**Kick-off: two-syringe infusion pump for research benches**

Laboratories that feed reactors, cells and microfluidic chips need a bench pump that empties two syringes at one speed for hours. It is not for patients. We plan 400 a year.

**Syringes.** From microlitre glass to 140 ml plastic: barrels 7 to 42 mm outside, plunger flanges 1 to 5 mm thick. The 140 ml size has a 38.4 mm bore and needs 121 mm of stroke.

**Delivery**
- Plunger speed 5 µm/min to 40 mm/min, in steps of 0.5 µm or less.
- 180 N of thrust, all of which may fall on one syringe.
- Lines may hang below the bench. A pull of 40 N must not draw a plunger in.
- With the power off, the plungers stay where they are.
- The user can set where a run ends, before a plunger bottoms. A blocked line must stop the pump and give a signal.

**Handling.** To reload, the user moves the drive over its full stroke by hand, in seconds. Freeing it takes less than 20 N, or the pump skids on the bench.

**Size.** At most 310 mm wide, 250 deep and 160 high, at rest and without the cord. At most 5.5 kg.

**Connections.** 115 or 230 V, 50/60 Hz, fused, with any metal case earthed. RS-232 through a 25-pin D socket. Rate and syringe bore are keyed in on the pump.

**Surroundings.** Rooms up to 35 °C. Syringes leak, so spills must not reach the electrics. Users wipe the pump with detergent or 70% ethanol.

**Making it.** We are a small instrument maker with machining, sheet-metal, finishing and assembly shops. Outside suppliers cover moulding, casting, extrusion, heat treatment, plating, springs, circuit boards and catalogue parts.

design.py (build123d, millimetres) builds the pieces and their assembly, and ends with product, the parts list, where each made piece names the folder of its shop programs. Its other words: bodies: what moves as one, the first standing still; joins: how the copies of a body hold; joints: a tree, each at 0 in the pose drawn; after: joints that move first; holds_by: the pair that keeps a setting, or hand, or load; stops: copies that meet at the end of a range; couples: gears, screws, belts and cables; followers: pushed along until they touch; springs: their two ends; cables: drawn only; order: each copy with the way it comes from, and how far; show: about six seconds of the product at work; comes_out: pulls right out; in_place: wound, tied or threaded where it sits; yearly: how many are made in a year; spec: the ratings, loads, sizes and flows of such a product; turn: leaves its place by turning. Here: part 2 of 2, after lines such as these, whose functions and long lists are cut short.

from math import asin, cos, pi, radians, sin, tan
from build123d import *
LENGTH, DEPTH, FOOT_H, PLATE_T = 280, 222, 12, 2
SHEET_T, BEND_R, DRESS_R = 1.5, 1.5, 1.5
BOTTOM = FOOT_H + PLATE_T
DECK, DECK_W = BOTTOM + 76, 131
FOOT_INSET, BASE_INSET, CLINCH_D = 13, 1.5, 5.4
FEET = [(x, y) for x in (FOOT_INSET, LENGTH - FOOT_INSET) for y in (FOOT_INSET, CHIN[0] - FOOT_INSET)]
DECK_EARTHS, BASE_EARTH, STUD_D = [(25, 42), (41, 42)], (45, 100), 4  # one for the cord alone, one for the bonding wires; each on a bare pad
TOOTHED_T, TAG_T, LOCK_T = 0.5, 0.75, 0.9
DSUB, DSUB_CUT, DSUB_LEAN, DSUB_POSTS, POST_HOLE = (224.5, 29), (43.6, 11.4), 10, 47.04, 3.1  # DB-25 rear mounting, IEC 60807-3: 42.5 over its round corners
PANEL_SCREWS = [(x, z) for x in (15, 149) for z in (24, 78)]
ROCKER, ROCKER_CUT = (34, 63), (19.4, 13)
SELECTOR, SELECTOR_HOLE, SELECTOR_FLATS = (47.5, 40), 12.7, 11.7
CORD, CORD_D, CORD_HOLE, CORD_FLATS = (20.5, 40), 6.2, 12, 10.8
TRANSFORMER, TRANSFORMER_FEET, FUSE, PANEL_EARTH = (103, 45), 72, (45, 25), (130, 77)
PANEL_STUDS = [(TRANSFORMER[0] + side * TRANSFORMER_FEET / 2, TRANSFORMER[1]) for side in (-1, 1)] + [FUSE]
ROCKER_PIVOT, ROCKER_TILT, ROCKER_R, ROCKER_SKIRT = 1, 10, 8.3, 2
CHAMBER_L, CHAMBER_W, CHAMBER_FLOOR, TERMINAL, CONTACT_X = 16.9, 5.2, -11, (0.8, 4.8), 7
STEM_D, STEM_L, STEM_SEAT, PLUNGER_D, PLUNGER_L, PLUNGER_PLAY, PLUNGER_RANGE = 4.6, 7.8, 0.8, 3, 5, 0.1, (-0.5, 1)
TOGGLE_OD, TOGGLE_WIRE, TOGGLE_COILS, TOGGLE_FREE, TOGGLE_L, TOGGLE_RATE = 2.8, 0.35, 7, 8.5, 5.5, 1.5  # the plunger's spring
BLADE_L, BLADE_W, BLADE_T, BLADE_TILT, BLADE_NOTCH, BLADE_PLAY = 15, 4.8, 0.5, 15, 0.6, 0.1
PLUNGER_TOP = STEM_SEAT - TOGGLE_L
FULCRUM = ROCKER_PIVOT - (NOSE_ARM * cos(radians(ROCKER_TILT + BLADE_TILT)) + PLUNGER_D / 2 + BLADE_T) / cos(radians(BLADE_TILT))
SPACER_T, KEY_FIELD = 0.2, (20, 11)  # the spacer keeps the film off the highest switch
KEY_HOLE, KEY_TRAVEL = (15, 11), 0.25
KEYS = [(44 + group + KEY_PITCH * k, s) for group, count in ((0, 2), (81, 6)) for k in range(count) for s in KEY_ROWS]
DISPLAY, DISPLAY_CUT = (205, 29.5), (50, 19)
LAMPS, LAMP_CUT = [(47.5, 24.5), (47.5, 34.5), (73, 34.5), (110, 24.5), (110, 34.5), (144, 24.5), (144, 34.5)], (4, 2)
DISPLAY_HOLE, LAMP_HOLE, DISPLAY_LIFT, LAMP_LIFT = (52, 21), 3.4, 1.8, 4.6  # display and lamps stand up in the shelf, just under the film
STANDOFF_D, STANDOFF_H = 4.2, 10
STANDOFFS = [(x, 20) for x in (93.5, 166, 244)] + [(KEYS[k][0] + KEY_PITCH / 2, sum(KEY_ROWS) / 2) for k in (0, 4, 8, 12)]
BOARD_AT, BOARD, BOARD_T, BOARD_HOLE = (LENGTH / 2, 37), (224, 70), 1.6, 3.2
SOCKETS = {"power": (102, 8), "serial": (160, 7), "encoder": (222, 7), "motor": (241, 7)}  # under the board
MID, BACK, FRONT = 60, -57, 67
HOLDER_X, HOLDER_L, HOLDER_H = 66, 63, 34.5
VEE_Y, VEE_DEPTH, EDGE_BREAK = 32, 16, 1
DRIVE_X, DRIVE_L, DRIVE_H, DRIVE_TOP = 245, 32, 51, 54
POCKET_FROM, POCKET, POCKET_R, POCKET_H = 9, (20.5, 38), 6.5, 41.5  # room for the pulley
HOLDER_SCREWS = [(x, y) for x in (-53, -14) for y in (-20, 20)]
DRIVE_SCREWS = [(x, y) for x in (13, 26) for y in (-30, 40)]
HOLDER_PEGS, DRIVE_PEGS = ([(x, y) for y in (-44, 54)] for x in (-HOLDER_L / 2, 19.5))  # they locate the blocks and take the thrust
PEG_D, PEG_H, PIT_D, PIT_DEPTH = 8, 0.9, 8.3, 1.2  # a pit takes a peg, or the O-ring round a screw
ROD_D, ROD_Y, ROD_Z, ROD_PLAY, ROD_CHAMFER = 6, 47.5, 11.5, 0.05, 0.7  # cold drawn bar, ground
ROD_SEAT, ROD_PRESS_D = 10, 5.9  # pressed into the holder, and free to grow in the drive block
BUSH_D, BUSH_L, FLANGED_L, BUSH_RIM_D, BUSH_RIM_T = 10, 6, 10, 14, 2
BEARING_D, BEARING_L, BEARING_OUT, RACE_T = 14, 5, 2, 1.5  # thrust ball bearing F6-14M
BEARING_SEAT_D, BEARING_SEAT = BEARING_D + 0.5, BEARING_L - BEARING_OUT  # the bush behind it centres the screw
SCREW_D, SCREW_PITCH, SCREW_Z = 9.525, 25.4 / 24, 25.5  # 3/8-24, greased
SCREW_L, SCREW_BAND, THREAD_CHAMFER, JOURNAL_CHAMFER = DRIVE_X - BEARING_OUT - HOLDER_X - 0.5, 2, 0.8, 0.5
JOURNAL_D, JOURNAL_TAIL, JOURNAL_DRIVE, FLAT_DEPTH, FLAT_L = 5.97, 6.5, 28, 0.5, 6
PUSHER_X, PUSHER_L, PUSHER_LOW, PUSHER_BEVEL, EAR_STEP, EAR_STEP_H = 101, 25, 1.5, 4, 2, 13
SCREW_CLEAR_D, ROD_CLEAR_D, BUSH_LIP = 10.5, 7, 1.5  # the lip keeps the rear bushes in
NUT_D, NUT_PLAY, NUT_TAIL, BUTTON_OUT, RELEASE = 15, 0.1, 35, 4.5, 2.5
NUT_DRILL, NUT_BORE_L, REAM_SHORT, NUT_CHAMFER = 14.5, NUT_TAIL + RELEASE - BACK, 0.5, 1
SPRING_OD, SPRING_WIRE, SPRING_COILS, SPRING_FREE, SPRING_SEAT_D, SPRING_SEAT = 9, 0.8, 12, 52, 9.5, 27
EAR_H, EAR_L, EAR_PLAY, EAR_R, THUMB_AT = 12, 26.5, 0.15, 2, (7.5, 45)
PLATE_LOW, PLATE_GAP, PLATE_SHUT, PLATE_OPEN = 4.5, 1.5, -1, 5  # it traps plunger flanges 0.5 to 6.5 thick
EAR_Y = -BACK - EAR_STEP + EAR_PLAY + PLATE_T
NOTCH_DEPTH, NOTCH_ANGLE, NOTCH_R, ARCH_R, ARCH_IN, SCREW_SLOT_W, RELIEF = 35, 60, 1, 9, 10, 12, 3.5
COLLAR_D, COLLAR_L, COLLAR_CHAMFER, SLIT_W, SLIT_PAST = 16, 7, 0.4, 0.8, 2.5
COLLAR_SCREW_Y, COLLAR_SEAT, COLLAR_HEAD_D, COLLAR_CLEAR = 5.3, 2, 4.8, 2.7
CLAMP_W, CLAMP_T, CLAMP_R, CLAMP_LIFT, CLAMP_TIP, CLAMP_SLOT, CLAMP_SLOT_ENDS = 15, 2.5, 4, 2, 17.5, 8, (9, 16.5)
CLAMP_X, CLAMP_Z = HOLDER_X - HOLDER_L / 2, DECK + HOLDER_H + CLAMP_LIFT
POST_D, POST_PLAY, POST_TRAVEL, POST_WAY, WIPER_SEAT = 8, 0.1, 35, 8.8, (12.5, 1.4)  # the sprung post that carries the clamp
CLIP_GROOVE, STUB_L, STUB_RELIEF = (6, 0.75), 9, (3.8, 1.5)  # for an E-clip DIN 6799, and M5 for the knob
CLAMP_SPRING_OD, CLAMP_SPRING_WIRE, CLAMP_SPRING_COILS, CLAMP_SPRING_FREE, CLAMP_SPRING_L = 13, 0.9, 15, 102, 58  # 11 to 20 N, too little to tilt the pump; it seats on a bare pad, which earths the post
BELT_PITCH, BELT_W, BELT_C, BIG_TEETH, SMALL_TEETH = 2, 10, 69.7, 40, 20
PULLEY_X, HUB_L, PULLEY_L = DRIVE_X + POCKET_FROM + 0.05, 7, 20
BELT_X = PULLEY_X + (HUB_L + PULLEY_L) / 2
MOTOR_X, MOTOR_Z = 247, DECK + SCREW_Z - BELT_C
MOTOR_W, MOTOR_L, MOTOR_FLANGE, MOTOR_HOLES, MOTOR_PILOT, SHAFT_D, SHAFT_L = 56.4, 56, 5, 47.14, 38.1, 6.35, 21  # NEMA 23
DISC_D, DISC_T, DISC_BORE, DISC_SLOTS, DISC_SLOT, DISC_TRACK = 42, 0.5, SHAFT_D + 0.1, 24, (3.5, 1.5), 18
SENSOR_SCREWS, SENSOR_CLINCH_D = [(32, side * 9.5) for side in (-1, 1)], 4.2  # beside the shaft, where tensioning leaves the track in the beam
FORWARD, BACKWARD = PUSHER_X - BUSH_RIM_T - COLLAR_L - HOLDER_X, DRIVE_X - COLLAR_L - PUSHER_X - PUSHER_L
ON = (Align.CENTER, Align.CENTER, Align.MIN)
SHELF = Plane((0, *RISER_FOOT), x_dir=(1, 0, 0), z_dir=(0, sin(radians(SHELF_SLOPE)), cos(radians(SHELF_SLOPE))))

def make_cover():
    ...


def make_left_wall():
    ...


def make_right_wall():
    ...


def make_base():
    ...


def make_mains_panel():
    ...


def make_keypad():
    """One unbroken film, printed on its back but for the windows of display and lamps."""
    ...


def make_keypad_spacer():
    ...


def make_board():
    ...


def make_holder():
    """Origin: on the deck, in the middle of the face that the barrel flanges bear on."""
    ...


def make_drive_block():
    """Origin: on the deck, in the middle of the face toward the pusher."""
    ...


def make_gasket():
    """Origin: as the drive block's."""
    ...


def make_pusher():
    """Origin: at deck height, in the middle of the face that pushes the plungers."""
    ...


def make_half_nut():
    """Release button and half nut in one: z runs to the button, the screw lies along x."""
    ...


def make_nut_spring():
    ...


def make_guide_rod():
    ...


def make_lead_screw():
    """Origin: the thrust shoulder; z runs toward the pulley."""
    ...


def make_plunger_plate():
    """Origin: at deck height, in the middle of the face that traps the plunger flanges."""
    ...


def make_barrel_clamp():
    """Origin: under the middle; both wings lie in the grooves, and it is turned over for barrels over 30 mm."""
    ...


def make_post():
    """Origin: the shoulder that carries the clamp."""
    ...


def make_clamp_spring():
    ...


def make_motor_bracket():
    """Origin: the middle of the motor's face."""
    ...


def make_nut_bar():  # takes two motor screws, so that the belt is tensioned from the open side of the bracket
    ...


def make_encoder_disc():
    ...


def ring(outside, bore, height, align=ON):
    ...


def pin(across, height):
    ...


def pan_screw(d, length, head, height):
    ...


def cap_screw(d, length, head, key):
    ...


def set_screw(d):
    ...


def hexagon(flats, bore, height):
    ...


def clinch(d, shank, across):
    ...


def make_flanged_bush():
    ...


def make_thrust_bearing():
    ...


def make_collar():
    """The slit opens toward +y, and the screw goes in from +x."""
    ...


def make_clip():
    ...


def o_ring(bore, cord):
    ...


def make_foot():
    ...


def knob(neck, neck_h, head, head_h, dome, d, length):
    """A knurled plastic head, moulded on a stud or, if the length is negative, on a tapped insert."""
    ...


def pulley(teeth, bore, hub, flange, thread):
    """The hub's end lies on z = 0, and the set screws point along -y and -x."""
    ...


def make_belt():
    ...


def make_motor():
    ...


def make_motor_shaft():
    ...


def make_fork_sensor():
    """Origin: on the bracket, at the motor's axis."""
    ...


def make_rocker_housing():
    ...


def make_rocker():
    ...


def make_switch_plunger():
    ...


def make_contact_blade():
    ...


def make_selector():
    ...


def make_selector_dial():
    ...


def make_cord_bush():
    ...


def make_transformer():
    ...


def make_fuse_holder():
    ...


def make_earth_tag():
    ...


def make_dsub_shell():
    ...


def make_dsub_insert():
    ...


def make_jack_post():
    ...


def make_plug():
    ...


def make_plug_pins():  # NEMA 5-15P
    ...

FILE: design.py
def make_key_switch():
    with BuildPart() as switch:
        Box(6, 6, 3.5, align=ON)
        with GridLocations(0, 4.5, 1, 2):
            Box(9, 0.7, 0.3, align=ON)
        with Locations((0, 0, 3.5)):
            Hole(1.8, 0.8 + KEY_TRAVEL)
    return switch.part


def make_display():
    with BuildPart() as display:
        with GridLocations(0, 15.24, 1, 2):  # its two rows of pins, on spacers
            Box(15.24, 2.54, DISPLAY_LIFT, align=ON)
        with Locations((0, 0, DISPLAY_LIFT)):
            Box(50.3, 19, 8, align=ON)
    return display.part


def make_lamp():
    with BuildPart() as lamp:
        Cylinder(3.8 / 2, LAMP_LIFT + 1, align=ON)
        Cylinder(3 / 2, LAMP_LIFT + 5.2, align=ON)
        fillet(lamp.faces().sort_by(Axis.Z)[-1].edges(), 1.4)
    return lamp.part


BLOCK_SCREWS = [(HOLDER_X + x, MID + y) for x, y in HOLDER_SCREWS] + [(DRIVE_X + x, MID + y) for x, y in DRIVE_SCREWS]
PEGS = [(HOLDER_X + x, MID + y) for x, y in HOLDER_PEGS] + [(DRIVE_X + x, MID + y) for x, y in DRIVE_PEGS]
ROD_YS, AXIS_Z, RODS_Z = (MID - ROD_Y, MID + ROD_Y), DECK + SCREW_Z, DECK + ROD_Z
NUT_X, THUMB_X, THUMB_Z = PUSHER_X + PUSHER_L / 2, PUSHER_X + THUMB_AT[0], DECK + THUMB_AT[1]
BUSH_ENDS = [(PUSHER_X + PUSHER_L - BUSH_LIP - REAM_SHORT, y, RODS_Z) for y in ROD_YS] + [(x, MID, AXIS_Z) for x in (HOLDER_X, DRIVE_X + POCKET_FROM)]
FLIP = Rot(180, 0, 0)
ALONG = Location(Plane.YZ)  # z along the screw
WALL = Location(Plane.XZ)  # z out of the back wall
ON_PANEL, IN_PANEL = Pos(0, SHEET_T, 0) * WALL, Pos(0, SHEET_T + PLATE_T, 0) * WALL
ON_ROCKER, ON_BLADE = ON_PANEL * Pos(*ROCKER, ROCKER_PIVOT) * Rot(0, ROCKER_TILT, 0), ON_PANEL * Pos(*ROCKER, FULCRUM) * Rot(0, -BLADE_TILT, 0)
ON_SHELF = Location(SHELF)
ON_BOARD, UNDER_BOARD = ON_SHELF * Pos(0, 0, -STANDOFF_H), ON_SHELF * Pos(0, 0, -STANDOFF_H - BOARD_T)
ON_MOTOR = Pos(MOTOR_X, MID, MOTOR_Z) * ALONG
ON_BRACKET = ON_MOTOR * Pos(0, 0, PLATE_T)
BEHIND_MOTOR = [ON_MOTOR * at * Pos(0, 0, -MOTOR_FLANGE) * FLIP for at in GridLocations(MOTOR_HOLES, MOTOR_HOLES, 2, 2)]
UNDER_DECK = [Pos(*at, DECK - SHEET_T - PLATE_T * (at[0] > DRIVE_X)) * FLIP for at in BLOCK_SCREWS]
EARTHS = [Pos(*at, DECK - SHEET_T) * FLIP * Rot(0, 0, 90) for at in DECK_EARTHS]  # z out of the sheet, x along the tag
EARTHS += [IN_PANEL * Pos(*PANEL_EARTH) * FLIP * Rot(0, 0, 180), Pos(*BASE_EARTH, BOTTOM) * Rot(0, 0, -90)]
COLLARS = [Pos(x, ROD_YS[k], RODS_Z) * ALONG * Rot(0, 0, turn) * Rot(0, flip, 0) for x, k, turn, flip in (
    (PUSHER_X - BUSH_RIM_T, 0, 0, 180), (DRIVE_X - COLLAR_L, 0, 90, 0), (DRIVE_X, 1, -90, 180), (HOLDER_X + COLLAR_L, 1, -90, 180))]
PLUG = Pos(-54, 104, 11.5) * Rot(0, 0, 8) * WALL

if __name__ == "__main__":
    rod, collar, flanged_bush, plain_bush, nut_bar = make_guide_rod(), make_collar(), make_flanged_bush(), ring(BUSH_D, ROD_D, BUSH_L), make_nut_bar()
    foot, clinch_nut, standoff, stud, nut = make_foot(), clinch(4, CLINCH_D, 7.9), ring(STANDOFF_D, 3, STANDOFF_H), pin(STUD_D, 10), hexagon(7, 4, 3.2)
    lock_nut, sensor_nut, lock_washer, toothed_washer, earth_tag = hexagon(7, 4, 5), clinch(3, SENSOR_CLINCH_D, 6.3), ring(7.6, 4.1, LOCK_T), ring(8, 4.3, TOOTHED_T), make_earth_tag()
    block_screw, motor_screw, collar_screw, seal, lamp = cap_screw(4, 16, 7, 3), cap_screw(4, 12, 7, 3), cap_screw(2.5, 6, 4.5, 2), o_ring(5, 1.5), make_lamp()
    panel_screw, foot_screw, small_screw = pan_screw(4, 6, 8, 3.1), pan_screw(4, 10, 8, 3.1), pan_screw(3, 6, 5.6, 2.4)
    thumb_screw, jack_post, key_switch, key_button = knob(8, 2, 12.7, 5.5, 0.7, 4, 10), make_jack_post(), make_key_switch(), pin(3.5, STANDOFF_H - 2.7)
    assembly = Compound(children=[
        make_cover(),  # Cover-1
        ALONG * make_left_wall(),  # Left wall-1
        Pos(LENGTH - PLATE_T, 0, 0) * ALONG * make_right_wall(),  # Right wall-1
        Pos(0, 0, FOOT_H) * make_base(),  # Base-1
        *[Pos(*at, BOTTOM + SHEET_T) * clinch_nut for at in FEET],  # Clinch nut
        *[Pos(*at, FOOT_H) * foot for at in FEET],  # Foot
        *[Pos(*at, FOOT_H - 3.4) * FLIP * foot_screw for at in FEET],  # Foot screw
        Pos(HOLDER_X, MID, DECK) * make_holder(),  # Holder-1
        Pos(DRIVE_X, MID, DECK) * make_drive_block(),  # Drive block-1
        Pos(DRIVE_X, MID, DECK) * make_gasket(),  # Gasket-1
        *[Pos(*at, DECK + PIT_DEPTH / 2) * seal for at in BLOCK_SCREWS],  # Screw seal
        *[place * lock_washer for place in UNDER_DECK],  # Block washer
        *[place * Pos(0, 0, LOCK_T) * block_screw for place in UNDER_DECK],  # Block screw
        *[Pos(HOLDER_X - ROD_SEAT, y, RODS_Z) * ALONG * rod for y in ROD_YS],  # Guide rod
        Pos(DRIVE_X - BEARING_OUT, MID, AXIS_Z) * ALONG * make_lead_screw(),  # Lead screw-1
        Pos(DRIVE_X - BEARING_OUT, MID, AXIS_Z) * ALONG * ring(BEARING_D - 0.2, ROD_D, RACE_T),  # Shaft washer-1
        Pos(DRIVE_X + BEARING_SEAT, MID, AXIS_Z) * ALONG * FLIP * make_thrust_bearing(),  # Thrust bearing-1
        *[Pos(PUSHER_X, y, RODS_Z) * ALONG * FLIP * flanged_bush for y in ROD_YS],  # Flanged bush
        *[Pos(x - BUSH_L, y, z) * ALONG * plain_bush for x, y, z in BUSH_ENDS],  # Plain bush
        Pos(PUSHER_X, MID, DECK) * make_pusher(),  # Pusher-1
        Pos(NUT_X, MID, AXIS_Z) * Rot(-90, 0, 0) * make_half_nut(),  # Half nut-1
        Pos(NUT_X, MID - NUT_TAIL - RELEASE, AXIS_Z) * Rot(-90, 0, 0) * make_nut_spring(),  # Nut spring-1
        Pos(PUSHER_X - PLATE_GAP, MID, DECK) * make_plunger_plate(),  # Plunger plate-1
        *[Pos(THUMB_X, MID + side * EAR_Y, THUMB_Z) * Rot(-90 * side, 0, 0) * thumb_screw for side in (-1, 1)],  # Thumb screw
        *[place * collar for place in COLLARS],  # Collar
        *[place * Pos(COLLAR_SEAT, COLLAR_SCREW_Y, COLLAR_L / 2) * ALONG * collar_screw for place in COLLARS],  # Collar screw
        Pos(CLAMP_X, MID, CLAMP_Z) * make_barrel_clamp(),  # Barrel clamp-1
        Pos(CLAMP_X, MID, CLAMP_Z + CLAMP_T) * knob(12.5, 6.5, 19.5, 11.5, 1.5, 5, -8),  # Clamp knob-1
        Pos(CLAMP_X, MID, CLAMP_Z) * make_post(),  # Post-1
        Pos(CLAMP_X, MID, DECK + HOLDER_H) * make_clip(),  # Post clip-1
        Pos(CLAMP_X, MID, DECK + WIPER_SEAT[1] / 2) * o_ring(7.65, 1.78),  # Post seal-1
        Pos(CLAMP_X, MID, DECK - SHEET_T - CLAMP_SPRING_L) * make_clamp_spring(),  # Clamp spring-1
        Pos(PULLEY_X, MID, AXIS_Z) * ALONG * pulley(BIG_TEETH, ROD_D, 18, 28, 4),  # Screw pulley-1
        Pos(PULLEY_X + HUB_L / 2, MID, AXIS_Z - JOURNAL_D / 2 + FLAT_DEPTH - 5) * FLIP * set_screw(4),  # Screw pulley set screw-1
        Pos(PULLEY_X + HUB_L / 2, MID - JOURNAL_D / 2 - 5, AXIS_Z) * WALL * set_screw(4),  # Screw pulley set screw-2
        Pos(PULLEY_X, MID, MOTOR_Z) * ALONG * pulley(SMALL_TEETH, SHAFT_D, 16, 16, 3),  # Motor pulley-1
        Pos(PULLEY_X + HUB_L / 2, MID, MOTOR_Z - SHAFT_D / 2 + FLAT_DEPTH - 5) * FLIP * set_screw(3),  # Motor pulley set screw-1
        Pos(PULLEY_X + HUB_L / 2, MID - SHAFT_D / 2 - 5, MOTOR_Z) * WALL * set_screw(3),  # Motor pulley set screw-2
        Pos(BELT_X, MID, AXIS_Z) * ALONG * make_belt(),  # Belt-1
        Pos(MOTOR_X, MID, MOTOR_Z) * make_motor_bracket(),  # Motor bracket-1
        ON_MOTOR * make_motor(),  # Motor-1
        ON_MOTOR * make_motor_shaft(),  # Motor shaft-1
        *[ON_BRACKET * at * nut_bar for at in GridLocations(0, MOTOR_HOLES, 1, 2)],  # Nut bar
        *[place * lock_washer for place in BEHIND_MOTOR],  # Motor washer
        *[place * Pos(0, 0, LOCK_T) * motor_screw for place in BEHIND_MOTOR],  # Motor screw
        Pos(PULLEY_X, MID, MOTOR_Z) * ALONG * make_encoder_disc(),  # Encoder disc-1
        *[ON_MOTOR * Pos(*at) * FLIP * sensor_nut for at in SENSOR_SCREWS],  # Sensor nut
        ON_BRACKET * make_fork_sensor(),  # Fork sensor-1
        *[ON_BRACKET * Pos(*at, 2.5) * small_screw for at in SENSOR_SCREWS],  # Sensor screw
        ON_PANEL * make_mains_panel(),  # Mains panel-1
        *[IN_PANEL * Pos(*at) * FLIP * clinch_nut for at in PANEL_SCREWS],  # Panel nut
        *[WALL * Pos(*at) * panel_screw for at in PANEL_SCREWS],  # Panel screw
        ON_PANEL * Pos(*ROCKER) * make_rocker_housing(),  # Mains switch-1
        ON_ROCKER * make_rocker(),  # Rocker-1
        ON_ROCKER * Pos(0, 0, PLUNGER_TOP) * ring(TOGGLE_OD, TOGGLE_OD - 2 * TOGGLE_WIRE, TOGGLE_L),  # Switch spring-1
        ON_ROCKER * Pos(0, 0, PLUNGER_TOP) * make_switch_plunger(),  # Switch plunger-1
        ON_BLADE * make_contact_blade(),  # Contact blade-1
        ON_PANEL * Pos(*SELECTOR) * make_selector(),  # Voltage selector-1
        ON_PANEL * Pos(*SELECTOR, 2) * make_selector_dial(),  # Selector dial-1
        ON_PANEL * Pos(*CORD) * make_cord_bush(),  # Cord bush-1
        *[ON_PANEL * Pos(*at) * FLIP * stud for at in PANEL_STUDS],  # Stud
        IN_PANEL * Pos(*TRANSFORMER) * FLIP * make_transformer(),  # Transformer-1
        IN_PANEL * Pos(*FUSE) * FLIP * make_fuse_holder(),  # Fuse holder-1
        *[IN_PANEL * Pos(*at, -1) * FLIP * lock_nut for at in PANEL_STUDS],  # Lock nut
        *[place * Pos(0, 0, -t) * stud for place, t in zip(EARTHS, (SHEET_T, SHEET_T, PLATE_T, PLATE_T))],  # Earth stud
        *[place * toothed_washer for place in EARTHS],  # Toothed washer
        *[place * Pos(0, 0, TOOTHED_T) * earth_tag for place in EARTHS],  # Earth tag
        *[place * Pos(0, 0, TOOTHED_T + TAG_T) * lock_washer for place in EARTHS],  # Lock washer
        *[place * Pos(0, 0, TOOTHED_T + TAG_T + LOCK_T) * nut for place in EARTHS],  # Earth nut
        PLUG * make_plug(),  # Mains plug-1
        PLUG * make_plug_pins(),  # Plug pins-1
        ON_PANEL * Pos(*DSUB) * make_dsub_shell(),  # Socket shell-1
        ON_PANEL * Pos(*DSUB) * make_dsub_insert(),  # Socket insert-1
        *[WALL * Pos(DSUB[0] + side * DSUB_POSTS / 2, DSUB[1]) * jack_post for side in (-1, 1)],  # Jack post
        ON_SHELF * make_keypad_spacer(),  # Keypad spacer-1
        ON_SHELF * Pos(0, 0, SPACER_T) * make_keypad(),  # Keypad-1
        *[ON_SHELF * Pos(*at) * FLIP * standoff for at in STANDOFFS],  # Standoff
        UNDER_BOARD * make_board(),  # Control board-1
        *[UNDER_BOARD * Pos(*at) * FLIP * small_screw for at in STANDOFFS],  # Board screw
        ON_BOARD * Pos(*DISPLAY) * make_display(),  # LED display-1
        *[ON_BOARD * Pos(*at) * lamp for at in LAMPS],  # Lamp
        *[ON_BOARD * Pos(*at) * key_switch for at in KEYS],  # Key switch
        *[ON_BOARD * Pos(*at, 2.7) * key_button for at in KEYS],  # Key button
    ])


def copies(name, last, first=1):
    return [f"{name}-{k}" for k in range(first, last + 1)]


def made(folder, material, finish, **more):
    return {"folder": folder, "material": material, "finish": finish, **more}


def bought(name, material, finish, grams, **more):
    return {"bought": name, "material": material, "finish": finish, "grams": grams, **more}


def thread(male, d, pitch, start, end):
    return {"male": male, "d": d, "pitch": pitch, "from": start, "to": end}


def point(place, x=0, y=0, z=0):
    return [round(v, 2) for v in (place * Pos(x, y, z)).position]


def put(names, *moves):
    """A step of the assembly, with the moves from the place outward."""
    return {"put": names if isinstance(names, list) else [names], "path": [list(move) for move in moves]}


def cable(d, colour, *points):
    """Runs through the points, leaving each along the line between its neighbours."""
    ways = [list(Vector(points[min(k + 1, len(points) - 1)]) - Vector(points[max(k - 1, 0)])) for k in range(len(points))]
    return {"d": d, "finish": f"{colour} rubber", "through": [["frame", list(at), list(Vector(way).normalized())] for at, way in zip(points, ways)]}


def act(name, joint, start, end, grip, at, by, curve, hold="Cover-1"):
    return {"act": name, "joint": joint, "from": start, "to": end, "grip": grip, "at": at, "hold": hold, "by": by, "curve": curve, "source": "worked"}


def to_tag(k):
    return point(EARTHS[k - 1], 24, 0, 3.5), point(EARTHS[k - 1], 17, 0, 2.5)


def to_selector(u, v):
    return point(ON_PANEL, SELECTOR[0] + 3 * u, SELECTOR[1] + 3 * v, -28), point(ON_PANEL, SELECTOR[0] + 3 * u, SELECTOR[1] + 3 * v, -22)


def earthing(k, way):
    return [put(f"{name}-{k}", way * 12) for name in ("Toothed washer", "Earth tag", "Lock washer", "Earth nut")]


def pulley_threads(d, pitch, bore, hub):
    return [thread(False, d, pitch, [u * bore / 2, v * bore / 2, HUB_L / 2], [u * hub / 2, v * hub / 2, HUB_L / 2]) for u, v in ((0, -1), (-1, 0))]


def collar_joints(k, rod, travel, after):
    place = COLLARS[k - 1] * Pos(COLLAR_SEAT, COLLAR_SCREW_Y, COLLAR_L / 2) * ALONG
    return [{"name": f"collar {k}", "type": "slide", "on": "frame", "moves": f"collar {k}", "at": point(COLLARS[k - 1]), "axis": X, "range": travel,
             "after": {f"collar screw {k}": 180, **after}, "holds_by": [f"Collar-{k}", f"Guide rod-{rod}"]},
            {"name": f"collar screw {k}", "type": "screw", "on": f"collar {k}", "moves": f"collar screw {k}", "at": point(place), "axis": Plane(place).z_dir,
             "pitch": 0.45, "range": [0, 360 * 14], "comes_out": True}]


def to_board(name):
    return point(UNDER_BOARD, *SOCKETS[name], -16), point(UNDER_BOARD, *SOCKETS[name])


PAINT, BLACK, ACETAL, STEEL = "#d8d2bc paint", "black plastic", "acetal (POM)", "steel DC01"
BRONZE, SPRING_WASHER = "sintered bronze SINT-A50, oil-soaked", "spring lock washer M4, DIN 127 B, 4.1 x 7.6 x 0.9"
MOTOR, BEARING = "NEMA 23 stepper motor, 56 x 56, 0.9 deg a step, D shaft 6.35, 1.2 N m, 2 A", "thrust ball bearing F6-14M, 6 x 14 x 5, greased"
SWITCH = ("mains rocker switch, snap-in 19.2 x 13, 1-pole, 6 A 250 V, 3 N, "
          f"with its compression spring: wire {TOGGLE_WIRE}, free length {TOGGLE_FREE}, {TOGGLE_COILS} active coils, {TOGGLE_RATE} N/mm")
SELECT = "rotary voltage selector switch 115/230 V, snap-in, hole 12.7 x 11.7, 6 A"
MAINS_PLUG, SOCKET, TACT = "moulded mains plug NEMA 5-15P on 2 m of SVT 18/3 cord, 10 A", "D-sub socket DB-25, solder cups, 4-40 nuts", "tactile switch 6 x 6 x 10, surface mount, 1.6 N"
X, Y, Z, OUT = Vector(1, 0, 0), Vector(0, 1, 0), Vector(0, 0, 1), SHELF.z_dir
START, THUMB_RIM = KEYS[1], [THUMB_X + 6, MID - EAR_Y - 4, THUMB_Z]
PLATE_EAR, PLATE_FACE = [THUMB_X + 13, MID - EAR_Y, THUMB_Z + 4], [PUSHER_X - PLATE_GAP - PLATE_T, MID, THUMB_Z]
KNOB_RIM, BARREL_Z = [CLAMP_X + 9.5, MID, CLAMP_Z + 11], DECK + 47  # the axis of a 140 ml syringe
THRUST, LEAD = 209, SCREW_PITCH / 360  # N; mm a degree of the screw, 0.33 um a quarter step of the motor
MOTOR_BACK, MOTOR_FORWARD = (travel / LEAD * BIG_TEETH / SMALL_TEETH for travel in (-BACKWARD, FORWARD))
HANK = [(x, y + k * shift, 3.5 + k * (6.5 + (x + 40) / 12)) for k in range(5)
        for x, y, shift in ((-22, 16, 5), (-38, 38, 3), (-38, 76, 0), (-38, 112, 0), (-26, 134, -1), (-14, 112, 0), (-30, 76, 0), (-6, 38, 3))]

product = {
    "name": "Two-syringe infusion pump",
    "yearly": 400,
    "pieces": {
        "Cover": made("cover", STEEL, PAINT),
        "Left wall": made("left_wall", STEEL, PAINT),
        "Right wall": made("right_wall", STEEL, PAINT),
        "Base": made("base", "aluminium 5052-H32", "aluminium"),
        "Mains panel": made("mains_panel", STEEL, PAINT),
        "Keypad": made("keypad", "PET", "#3c3c40 translucent plastic", flexible=True),
        "Keypad spacer": made("keypad_spacer", "PET", "#3c3c40 plastic", flexible=True),
        "Control board": made("control_board", "FR4", "green plastic"),
        "Holder": made("holder", ACETAL, BLACK),
        "Drive block": made("drive_block", ACETAL, BLACK),
        "Gasket": made("gasket", "foam", "black foam"),  # closed-cell EPDM
        "Pusher": made("pusher", ACETAL, BLACK),
        "Half nut": made("half_nut", "brass C360", "brass", threads=[thread(False, SCREW_D, SCREW_PITCH, [-NUT_D / 2, 0, 0], [NUT_D / 2, 0, 0])]),
        "Nut spring": made("nut_spring", "spring steel", "steel"),
        "Guide rod": made("guide_rod", "stainless steel 303", "stainless steel"),
        "Lead screw": made("lead_screw", "stainless steel 303", "stainless steel", threads=[thread(True, SCREW_D, SCREW_PITCH, [0, 0, -SCREW_L], [0, 0, -SCREW_BAND])]),
        "Plunger plate": made("plunger_plate", "structural steel S355", "blackened steel"),
        "Barrel clamp": made("barrel_clamp", "steel C45", "blackened steel"),
        "Post": made("post", "stainless steel 303", "stainless steel", threads=[thread(True, 5, 0.8, [0, 0, STUB_RELIEF[1]], [0, 0, STUB_L])]),
        "Clamp spring": made("clamp_spring", "spring steel", "steel"),
        "Motor bracket": made("motor_bracket", STEEL, "zinc steel"),
        "Nut bar": made("nut_bar", "mild steel S235", "zinc steel"),
        "Encoder disc": made("encoder_disc", "stainless steel 304", "stainless steel"),
        "Clinch nut": {"bought": "CLINCH M4"},
        "Panel nut": {"bought": "CLINCH M4"},
        "Sensor nut": {"bought": "CLINCH M3"},
        "Standoff": {"bought": "STANDOFF M3x10"},
        "Stud": {"bought": "STUD M4x10"},
        "Earth stud": {"bought": "STUD M4x10"},
        "Lock nut": {"bought": "ISO10511 M4"},
        "Earth nut": {"bought": "ISO4032 M4"},
        "Post clip": {"bought": "DIN6799 6"},
        "Post seal": {"bought": "ORING 7.65x1.78"},
        "Screw seal": {"bought": "ORING 5x1.5"},
        "Foot screw": {"bought": "ISO7045 M4x10"},
        "Panel screw": {"bought": "ISO7045 M4x6"},
        "Board screw": {"bought": "ISO7045 M3x6"},
        "Sensor screw": {"bought": "ISO7045 M3x6"},
        "Block screw": {"bought": "ISO4762 M4x16"},
        "Motor screw": {"bought": "ISO4762 M4x12"},
        "Collar screw": {"bought": "ISO4762 M2.5x6", "finish": "black steel"},
        "Screw pulley set screw": {"bought": "ISO4026 M4x5"},
        "Motor pulley set screw": {"bought": "ISO4026 M3x5"},
        **{name: bought(SPRING_WASHER, "zinc steel", "zinc steel", 0.2) for name in ("Lock washer", "Block washer", "Motor washer")},
        "Toothed washer": bought("serrated lock washer M4, DIN 6798 A, 4.3 x 8 x 0.5", "zinc steel", "zinc steel", 0.15),
        "Earth tag": bought("insulated ring terminal M4 for 0.5 to 1.5 mm2, its barrel bent up off the sheet", "copper, tinned", "tin", 0.6),
        "Foot": bought("rubber foot 20 x 12, screw hole M4, 9 kg", "rubber", "black rubber", 4),
        "Flanged bush": bought("flanged sintered bush 6 x 10 x 10, flange 14 x 2", BRONZE, "bronze", 4.3),
        "Plain bush": bought("sintered bronze bush 6 x 10 x 6", BRONZE, "bronze", 2),
        "Thrust bearing": bought(BEARING, "bearing steel 100Cr6", "#4a423c", 2.2),
        "Shaft washer": bought(BEARING, "bearing steel 100Cr6", "#4a423c", 1.3),
        "Collar": bought("one-piece clamp collar 6 x 16 x 7, anodised, for a screw M2.5", "aluminium 7075-T6", "aluminium", 3,
                         threads=[thread(False, 2.5, 0.45, [-SLIT_W / 2, COLLAR_SCREW_Y, COLLAR_L / 2], [-5.5, COLLAR_SCREW_Y, COLLAR_L / 2])]),
        "Clamp knob": bought("knurled knob 19.5, phenolic on a brass insert M5 x 8", "brass", BLACK, 5, threads=[thread(False, 5, 0.8, [0, 0, 0], [0, 0, 8])]),
        "Thumb screw": bought("thumb screw M4 x 10, steel with a knurled plastic cap 12.7", "steel", BLACK, 2.5, threads=[thread(True, 4, 0.7, [0, 0, 0], [0, 0, -10])]),
        "Screw pulley": bought("timing pulley GT2, 40 teeth, 10 mm belt, bore 6", "aluminium 6061", "aluminium", 20, threads=pulley_threads(4, 0.7, 6, 18)),
        "Motor pulley": bought("timing pulley GT2, 20 teeth, 10 mm belt, bore 6.35", "aluminium 6061", "aluminium", 7, threads=pulley_threads(3, 0.5, SHAFT_D, 16)),
        "Belt": bought("timing belt round-tooth 2 mm, 10 wide, endless, 200 long, 100 teeth", "rubber", "black rubber", 2.5, flexible=True),
        "Motor": bought(MOTOR, "laminated steel", "black paint", 690),
        "Motor shaft": bought(MOTOR, "stainless steel 303", "ground steel", 7),
        "Fork sensor": bought("slotted optical sensor, side mount, 3 mm gap, 5 V, three leads", "PC", BLACK, 2),
        "Mains switch": bought(SWITCH, "pa66", BLACK, 2.4),
        "Rocker": bought(SWITCH, "pa66", BLACK, 0.9),
        "Switch spring": bought(SWITCH, "spring steel", "steel", 0.05),
        "Switch plunger": bought(SWITCH, "pom", "white plastic", 0.05),
        "Contact blade": bought(SWITCH, "brass", "silver", 0.3),
        "Voltage selector": bought(SELECT, "pa66", BLACK, 4),
        "Selector dial": bought(SELECT, "pa66", BLACK, 0.3),
        "Cord bush": bought("snap-in cord grip, strain relief for a 6.2 cord, hole 12 x 10.8", "pa6", BLACK, 1.5),
        "Transformer": bought("safety transformer EI 57, 2 x 115 V to 12 V, 20 VA, with thermal fuse", "laminated steel", "grey paint", 560),
        "Fuse holder": bought("covered chassis fuse holder with fuse 5 x 20, T 0.5 A 250 V", "pa66", BLACK, 5),
        "Mains plug": bought(MAINS_PLUG, "pvc", BLACK, 120),
        "Plug pins": bought(MAINS_PLUG, "brass", "nickel", 7),
        "Socket shell": bought(SOCKET, "steel", "zinc steel", 7, threads=[thread(False, 2.845, 0.635, point(at), point(at, z=-4)) for at in GridLocations(DSUB_POSTS, 0, 2, 1)]),
        "Socket insert": bought(SOCKET, "PBT", BLACK, 5),
        "Jack post": bought("D-sub jack post 4-40 x 6", "brass", "brass", 0.8, threads=[thread(True, 2.845, 0.635, [0, 0, 0], [0, 0, -6])]),
        "LED display": bought("LED display, four red digits 14.2 mm, common cathode, 0.2 W", "epoxy", "#5a0f14 plastic", 8),
        "Lamp": bought("LED 3 mm, red, diffused, 2 V 20 mA, on a spacer 4.6 high", "epoxy", "#c01818 plastic", 0.2),
        "Key switch": bought(TACT, "pa6", BLACK, 0.25),
        "Key button": bought(TACT, "pom", BLACK, 0.1),
    },

    "bodies": {
        "frame": [],
        "rotor": ["Motor shaft-1", "Motor pulley-1", *copies("Motor pulley set screw", 2), "Encoder disc-1"],
        "screw": ["Lead screw-1", "Shaft washer-1", "Screw pulley-1", *copies("Screw pulley set screw", 2)],  # all set screws have thread glue, which is not listed
        "pusher": ["Pusher-1", *copies("Flanged bush", 2), *copies("Plain bush", 2), "Nut spring-1"],
        "nut": ["Half nut-1"],
        "plate": ["Plunger plate-1"],
        "back thumb screw": ["Thumb screw-1"],
        "front thumb screw": ["Thumb screw-2"],
        **{name.lower().replace("-", " "): [name] for name in copies("Collar", 4) + copies("Collar screw", 4)},
        "clamp": ["Post-1", "Post clip-1", "Barrel clamp-1", "Clamp knob-1"],
        "rocker": ["Rocker-1", "Switch spring-1"],
        "switch plunger": ["Switch plunger-1"],
        "blade": ["Contact blade-1"],
        "dial": ["Selector dial-1"],
        "start button": ["Key button-2"],
    },
    "joins": [
        *[[wall, "Cover-1", "weld"] for wall in ("Left wall-1", "Right wall-1")],  # TIG, dressed
        *[[name, "Cover-1", "press"] for name in copies("Clinch nut", 4) + copies("Standoff", len(STANDOFFS)) + copies("Earth stud", 2)],
        *[[name, "Mains panel-1", "press"] for name in copies("Stud", 3) + copies("Panel nut", 4) + ["Earth stud-3"]],
        *[[name, "Motor bracket-1", "press"] for name in copies("Sensor nut", 2)],
        *[[name, "Mains panel-1", "snap"] for name in ("Mains switch-1", "Voltage selector-1", "Cord bush-1")],
        *[[name, "Pusher-1", "press"] for name in copies("Flanged bush", 2) + copies("Plain bush", 2)],
        *[[name, "Holder-1", "press"] for name in copies("Guide rod", 2) + ["Plain bush-3"]],
        ["Plain bush-4", "Drive block-1", "press"], ["Earth stud-4", "Base-1", "press"], ["Socket insert-1", "Socket shell-1", "crimp"],
        ["Encoder disc-1", "Motor pulley-1", "glue"], ["Gasket-1", "Cover-1", "glue"],
        *[[name, "Keypad spacer-1", "glue"] for name in ("Cover-1", "Keypad-1")],
        *[[name, "Control board-1", "solder"] for name in ["LED display-1"] + copies("Lamp", len(LAMPS)) + copies("Key switch", len(KEYS))],
    ],
    "joints": [
        {"name": "motor", "type": "hinge", "on": "frame", "moves": "rotor", "at": [MOTOR_X, MID, MOTOR_Z], "axis": X, "range": [MOTOR_BACK, MOTOR_FORWARD], "after": {"collar 1": -FORWARD}},
        {"name": "screw", "type": "hinge", "on": "frame", "moves": "screw", "at": [DRIVE_X, MID, AXIS_Z], "axis": X},
        {"name": "pusher", "type": "slide", "on": "frame", "moves": "pusher", "at": [NUT_X, MID, RODS_Z], "axis": X, "range": [-FORWARD, BACKWARD], "after": {"collar 1": -FORWARD}},
        {"name": "release", "type": "slide", "on": "pusher", "moves": "nut", "at": [NUT_X, MID, AXIS_Z], "axis": -Y, "range": [0, RELEASE]},
        *collar_joints(1, 1, [-FORWARD, BACKWARD], {"motor": MOTOR_BACK}),
        *[joint for k in (2, 3) for joint in collar_joints(k, k - 1, [-FORWARD - BACKWARD, 0], {"collar 1": -FORWARD, "motor": MOTOR_FORWARD})],
        *collar_joints(4, 2, [0, FORWARD + BACKWARD], {"motor": MOTOR_BACK}),
        *[{"name": f"{end} thumb screw", "type": "screw", "on": "pusher", "moves": f"{end} thumb screw", "at": [THUMB_X, MID + side * EAR_Y, THUMB_Z], "axis": [0, side, 0],
           "pitch": 0.7, "range": [0, 360 * 13], "comes_out": True} for end, side in (("back", -1), ("front", 1))],
        {"name": "plate", "type": "slide", "on": "pusher", "moves": "plate", "at": [THUMB_X, MID, THUMB_Z], "axis": -X, "range": [PLATE_SHUT, PLATE_OPEN],
         "after": {"back thumb screw": 360, "front thumb screw": 360}, "holds_by": ["Thumb screw-1", "Plunger plate-1"]},
        {"name": "clamp", "type": "turn-slide", "on": "frame", "moves": "clamp", "at": [CLAMP_X, MID, CLAMP_Z], "axis": Z,
         "range": {"slide": [0, POST_TRAVEL], "turn": [-180, 180]}, "after": {"clamp.slide": POST_TRAVEL}},
        {"name": "power", "type": "hinge", "on": "frame", "moves": "rocker", "at": point(ON_ROCKER), "axis": -Z, "range": [0, 2 * ROCKER_TILT], "holds_by": ["Switch plunger-1", "Contact blade-1"]},
        {"name": "toggle", "type": "slide", "on": "rocker", "moves": "switch plunger", "at": point(ON_ROCKER, z=PLUNGER_TOP), "axis": Plane(ON_ROCKER).z_dir, "range": PLUNGER_RANGE},
        {"name": "contact", "type": "hinge", "on": "frame", "moves": "blade", "at": point(ON_BLADE), "axis": Z, "range": [0, 2 * BLADE_TILT]},
        {"name": "voltage", "type": "hinge", "on": "frame", "moves": "dial", "at": point(ON_PANEL, *SELECTOR), "axis": Y, "range": [0, 60], "holds_by": ["Selector dial-1", "Voltage selector-1"]},
        {"name": "start", "type": "slide", "on": "frame", "moves": "start button", "at": point(ON_SHELF, *START), "axis": -OUT, "range": [0, KEY_TRAVEL]},
    ],
    "stops": [
        *[{"joint": "pusher", "at": -FORWARD, "between": [f"Flanged bush-{rod}", f"Collar-{k}"]} for rod, k in ((1, 1), (2, 4))],
        *[{"joint": "pusher", "at": BACKWARD, "between": ["Pusher-1", f"Collar-{k}"]} for k in (2, 3)],
        {"joint": "collar 1", "at": -FORWARD, "between": ["Collar-1", "Holder-1"]},
        {"joint": "collar 1", "at": BACKWARD, "between": ["Collar-1", "Flanged bush-1"]},
        {"joint": "collar 4", "at": 0, "between": ["Collar-4", "Holder-1"]},
        {"joint": "collar 4", "at": FORWARD + BACKWARD, "between": ["Collar-4", "Flanged bush-2"]},
        *[{"joint": f"collar {k}", "at": at, "between": [f"Collar-{k}", block]} for k in (2, 3) for at, block in ((0, "Drive block-1"), (-FORWARD - BACKWARD, "Pusher-1"))],
        {"joint": "release", "at": RELEASE, "between": ["Half nut-1", "Pusher-1"]},
        *[{"joint": "plate", "at": at, "between": ["Plunger plate-1", "Thumb screw-1"]} for at in (PLATE_SHUT, PLATE_OPEN)],
        {"joint": "clamp.slide", "at": 0, "between": ["Post clip-1", "Holder-1"]},
        {"joint": "clamp.slide", "at": POST_TRAVEL, "between": ["Post-1", "Cover-1"]},
        *[{"joint": "power", "at": at, "between": ["Rocker-1", "Mains switch-1"]} for at in (0, 2 * ROCKER_TILT)],
        *[{"joint": "contact", "at": at, "between": ["Contact blade-1", "Mains switch-1"]} for at in (0, 2 * BLADE_TILT)],
    ],
    "couples": [
        {"follows": "screw", "drive": "motor", "between": ["Screw pulley-1", "Motor pulley-1"], "belt": "Belt-1", "ratio": SMALL_TEETH / BIG_TEETH},
        {"follows": "pusher", "drive": "screw", "ratio": -LEAD, "between": ["Half nut-1", "Lead screw-1"]},  # with the button held the pusher slides free
    ],
    "followers": [
        {"joint": "toggle", "between": ["Switch plunger-1", "Contact blade-1"], "toward": -1},
        {"joint": "contact", "between": ["Contact blade-1", "Switch plunger-1"], "toward": 1},
    ],
    "springs": [
        {"copy": "Nut spring-1", "from": ["pusher", [NUT_X, MID - NUT_TAIL - RELEASE, AXIS_Z]], "to": ["nut", [NUT_X, MID - NUT_TAIL + SPRING_SEAT, AXIS_Z]]},
        {"copy": "Clamp spring-1", "from": ["frame", [CLAMP_X, MID, DECK - SHEET_T]], "to": ["clamp", [CLAMP_X, MID, DECK - SHEET_T - CLAMP_SPRING_L]]},
        {"copy": "Switch spring-1", "from": ["rocker", point(ON_ROCKER, z=STEM_SEAT)], "to": ["switch plunger", point(ON_ROCKER, z=PLUNGER_TOP)]},
    ],
    "cables": [
        cable(CORD_D, "black", point(ON_PANEL, *CORD, -10), point(ON_PANEL, *CORD), point(ON_PANEL, *CORD, 8), (17, -14, 33), (6, -12, 21), (-9, 0, 10),
              *HANK, (-26, 30, 42), (-45, 30, 24), point(PLUG, z=56), point(PLUG, z=46)),
        cable(2, "black", point(ON_PANEL, *CORD, -10), point(ON_PANEL, *CORD, -20), (36, 27, 27), point(IN_PANEL, FUSE[0] + 9, FUSE[1], -20), point(IN_PANEL, FUSE[0] + 9, FUSE[1], -13)),  # live to the fuse
        cable(2, "black", point(IN_PANEL, FUSE[0] + 27, FUSE[1], -13), (68, 40, 30), (50, 40, 60), point(ON_PANEL, *ROCKER, -28), point(ON_PANEL, *ROCKER, -20)),
        cable(2, "black", point(ON_PANEL, ROCKER[0] + CONTACT_X, ROCKER[1], -20), (42, 30, 56), *to_selector(-1, 1)),
        cable(2, "white", point(ON_PANEL, *CORD, -10), point(ON_PANEL, *CORD, -18), (32, 31, 37), *to_selector(-1, -1)),  # neutral
        *[cable(2, "brown", point(IN_PANEL, TRANSFORMER[0] - 18.5, TRANSFORMER[1] + z, -25), (72, 31, TRANSFORMER[1] + z), (58, 36, SELECTOR[1] + z / 2), *to_selector(u, v))  # the ends of both primaries
          for u, v, z in ((-1, 1, 20), (1, 1, 15), (1, -1, -15), (-1, -1, -20))],
        cable(2, "green", point(ON_PANEL, *CORD, -10), point(ON_PANEL, *CORD, -22), (13, 26, 58), (16, 14, 77), *to_tag(1)),  # earth, the longest core
        cable(2, "green", *to_tag(2)[::-1], (58, 13, 82), *to_tag(3)),  # bonds the mains panel
        cable(2, "green", *to_tag(2)[::-1], (56, 17, 76), (66, 50, 70), (85, 85, 45), (55, 68, 22), *to_tag(4)),  # bonds the base, with slack to lay it aside
        cable(3, "yellow", point(IN_PANEL, TRANSFORMER[0], TRANSFORMER[1] - 17, -39), (103, 80, 25), (102, 130, 23), *to_board("power")),  # twin lead from the secondary
        cable(4, "grey", point(ON_PANEL, *DSUB, -6.2), (218, 19, 27), (190, 22, 25), (175, 48, 23), (162, 130, 23), *to_board("serial")),  # five cores
        cable(3, "grey", point(ON_BRACKET, DISC_TRACK + 14.5, 0, 7), (256, 106, 45), (248, 120, 36), (226, 132, 24), *to_board("encoder")),  # three cores
        cable(4, "red", point(ON_MOTOR, MOTOR_W / 2, 0, -48), (202, 102, 43), (232, 126, 31), *to_board("motor")),  # four cores
    ],
    "order": [
        {"put": ["Cover-1"]},
        *[put([f"Clinch nut-{k}", f"Clinch nut-{k + 2}"], Z * 3, Y * way, -Z * 20) for k, way in ((1, 25), (2, -25))],
        put(copies("Standoff", len(STANDOFFS)), OUT * 15), put(copies("Earth stud", 2), Z * 15), put("Left wall-1", -X * 10), put("Right wall-1", X * 10),
        put(["Socket shell-1", "Socket insert-1"], Y * 30, -Z * 30), put(copies("Jack post", 2), -Y * 10),
        {"group": "pusher", "steps": [
            {"put": ["Pusher-1"]}, put(copies("Plain bush", 2), -X * 30), put(copies("Flanged bush", 2), -X * 15), put("Nut spring-1", Y * 100), put("Half nut-1", Y * 100),
            put("Lead screw-1", X * 80), put("Plunger plate-1", Z * 60), put("Thumb screw-1", -Y * 15), put("Thumb screw-2", Y * 15)]},
        {"group": "pulley", "steps": [{"put": ["Screw pulley-1"]}, put("Screw pulley set screw-2", -Y * 10)]},
        {"group": "pulley end", "steps": [{"put": ["Drive block-1"]}, put("Plain bush-4", -X * 15), put("@pulley", -Z * 45), {"put": ["Belt-1"], "in_place": "threaded"}]},
        {"group": "mechanism", "steps": [
            {"put": ["Holder-1"]}, put(["Plain bush-3", *copies("Guide rod", 2)], X * 15), put(["Collar-1", "Collar-4"], X * 195), put("@pusher", X * 195),
            put(copies("Collar", 3, 2), X * 25), put("Collar screw-1", -Y * 15), put(copies("Collar screw", 4, 2), Z * 15),
            put(["Shaft washer-1", "Thrust bearing-1"], X * 35), put("@pulley end", X * 35), put("Screw pulley set screw-1", -Z * 25),
            put(["Post seal-1", *copies("Screw seal", 8)], -Z * 5)]},
        put("Gasket-1", Z * 5), put("@mechanism", Z * 60), put(copies("Block washer", 4), -Z * 5), put(copies("Block screw", 4), -Z * 20),
        {"group": "motor", "steps": [
            {"put": ["Motor bracket-1"]}, put(copies("Sensor nut", 2), -X * 5), put(["Motor-1", "Motor shaft-1"], -X * 30), put(copies("Nut bar", 2), X * 5),
            put(["Motor washer-1", "Motor washer-4"], -X * 55), put(["Motor screw-1", "Motor screw-4"], -X * 65),
            put("Encoder disc-1", X * 20), put("Motor pulley-1", X * 20), put("Motor pulley set screw-1", -Z * 10), put("Motor pulley set screw-2", -Y * 10),
            put("Fork sensor-1", Y * 8, X * 40), put(copies("Sensor screw", 2), X * 10)]},
        put("@motor", -X * 25, Y * 10, -Z * 90), put(copies("Block washer", 8, 5), -Z * 90), put(copies("Block screw", 8, 5), -Z * 90),  # the motor stands at the top of its slots
        put(copies("Motor washer", 3, 2), -X * 55), put(copies("Motor screw", 3, 2), -X * 65),  # it is drawn down to tension the belt, and all four screws are tightened
        {"group": "mains", "steps": [
            {"put": ["Mains panel-1"]}, put(copies("Stud", 3) + ["Earth stud-3"], -Y * 15), put(copies("Panel nut", 4), Y * 5),
            put(["Mains switch-1", "Rocker-1", "Switch spring-1", "Switch plunger-1", "Contact blade-1"], -Y * 25), put(["Voltage selector-1", "Selector dial-1"], -Y * 25), put("Cord bush-1", -Y * 15),
            put(["Transformer-1", "Fuse holder-1"], Y * 15), put(copies("Lock nut", 3), Y * 10), *earthing(3, Y)]},
        put("@mains", Y * 30, -Z * 90), put(copies("Panel screw", 4), -Y * 10), put(["Mains plug-1", "Plug pins-1"], -X * 20),
        *earthing(1, -Z), *earthing(2, -Z),
        put("Clamp spring-1", -Z * 80), put("Post-1", -Z * 125), put("Post clip-1", -X * 12),
        {"group": "board", "steps": [{"put": ["Control board-1"]}, put(["LED display-1", *copies("Lamp", len(LAMPS))], OUT * 10), *[put([f"Key switch-{k}", f"Key button-{k}"], OUT * 10) for k in range(1, len(KEYS) + 1)]]},
        put("@board", -OUT * 12, -Y * 12, -Z * 50), put(copies("Board screw", len(STANDOFFS)), -OUT * 8),
        put("Keypad spacer-1", OUT * 5), put("Keypad-1", OUT * 5),
        {"group": "base", "steps": [{"put": ["Base-1"]}, put("Earth stud-4", -Z * 15), *earthing(4, Z)]},
        put("@base", -Z * 15), put(copies("Foot", 4), -Z * 10), put(copies("Foot screw", 4), -Z * 20),
        put("Barrel clamp-1", Z * 25), put("Clamp knob-1", Z * 15),
    ],
    "show": [
        {"move": {"power": 2 * ROCKER_TILT}, "seconds": 0.3},
        {"light": True, "seconds": 0.3},
        {"move": {"motor": -200 / LEAD, "clamp.slide": POST_TRAVEL}, "seconds": 0.9},
        {"move": {"clamp.turn": 90, "collar screw 1": 180}, "seconds": 0.5},
        {"move": {"clamp.turn": 0, "collar 1": -FORWARD}, "seconds": 0.5},
        {"move": {"clamp.slide": 0, "collar screw 1": 0, "start": KEY_TRAVEL}, "seconds": 0.5},
        {"move": {"motor": MOTOR_FORWARD, "start": 0}, "seconds": 3, "steady": True},
    ],
    "spec": {
        "size": [None, None, 142], "grams": 4500, "wetted": [], "meets": ["water", "ethanol"], "range_c": [0, 35],
        "volts": 115, "watts": 18,  # or 230 V; the most that the transformer gives, and about 6 W are drawn
        "mates": [["Socket shell-1", "DB-25"]],  # syringe barrels have no standard outside size
        "work": [{"drive": "motor", "by": "motor", "out": "pusher", "travel": 121, "newtons": THRUST, "rated": 270}],  # N mm at 90 rpm, with the driver set to 0.75 A
        "loads": [{"on": "Pusher-1", "newtons": THRUST, "way": X, "at": [PUSHER_X, MID - VEE_Y, BARREL_Z]},  # one syringe of 140 ml takes it all
                  {"on": "Holder-1", "newtons": THRUST, "way": -X, "at": [HOLDER_X, MID - VEE_Y, BARREL_Z]},
                  {"on": "Plunger plate-1", "newtons": 50, "way": -X, "at": [PUSHER_X - PLATE_GAP, MID - VEE_Y, DECK + DRIVE_H - NOTCH_DEPTH]}],  # drawing a plunger back
        "acts": [
            act("switch on", "power", 0, 2 * ROCKER_TILT, "Rocker-1", point(ON_ROCKER, -7, 0, 3.1), ["Switch spring-1", ["Switch plunger-1", "Contact blade-1"]],
                [[0, 3.3], [6, 2.8], [ROCKER_TILT, 0], [14, -0.8], [2 * ROCKER_TILT, -1.3]]),
            act("press the release button", "release", 0, RELEASE, "Half nut-1", [NUT_X, MID - BACK + BUTTON_OUT, AXIS_Z], ["Nut spring-1"], [[0, 14], [RELEASE, 16]], "Pusher-1"),
            act("slide the pusher back, the button held", "pusher", 0, BACKWARD, "Pusher-1", [NUT_X, MID, DECK + DRIVE_H - 8], [["Plain bush-1", "Guide rod-1"], "oil in the bushes"], [[0, 2], [3, 1], [BACKWARD, 1]]),
            act("loosen a thumb screw", "back thumb screw", 0, 360, "Thumb screw-1", THUMB_RIM, ["thread friction"], [[0, 100], [45, 5], [360, 5]], "Pusher-1"),
            act("open the plunger plate", "plate", 0, PLATE_OPEN, "Plunger plate-1", PLATE_EAR, [["Plunger plate-1", "Pusher-1"]], [[0, 0.3], [PLATE_OPEN, 0.3]], "Pusher-1"),
            act("lift the spring clamp", "clamp.slide", 0, POST_TRAVEL, "Clamp knob-1", KNOB_RIM, ["Clamp spring-1", ["Post seal-1", "Post-1"]], [[0, 14], [POST_TRAVEL, 23]], "Holder-1"),
            act("swing the clamp aside, to rest on the holder", "clamp.turn", 0, 90, "Clamp knob-1", KNOB_RIM, ["Clamp spring-1", ["Post seal-1", "Post-1"]], [[0, 20], [90, 20]], "Holder-1"),
            {"act": "lay a syringe in each groove, and let the clamp down on them", "mate": "syringe", "hold": "Holder-1", "at": [CLAMP_X, MID - VEE_Y, DECK + HOLDER_H],
             "by": ["weight"], "curve": [[0, 0.3], [20, 0.3]], "source": "worked"},
            act("close the plate on the plunger flanges", "plate", PLATE_OPEN, 0, "Plunger plate-1", PLATE_FACE, [["Plunger plate-1", "Pusher-1"]], [[PLATE_OPEN, 0.3], [0, 0.3]], "Pusher-1"),
            act("tighten a thumb screw", "back thumb screw", 360, 0, "Thumb screw-1", THUMB_RIM, [["Thumb screw-1", "Plunger plate-1"], "thread friction"], [[360, 5], [45, 5], [0, 150]], "Pusher-1"),
            act("set a stop collar", "collar 1", 0, -FORWARD, "Collar-1", point(COLLARS[0], -COLLAR_D / 2, 0, COLLAR_L - 1), ["oil on the rod"], [[0, 0.2], [-FORWARD, 0.2]]),
            act("key press", "start", 0, KEY_TRAVEL, "Key button-2", point(ON_SHELF, *START), ["the keypad's film", "dome of the bought switch"], [[0, 0.6], [0.12, 3], [0.2, 2.6], [KEY_TRAVEL, 3.8]]),
        ],
    },
}
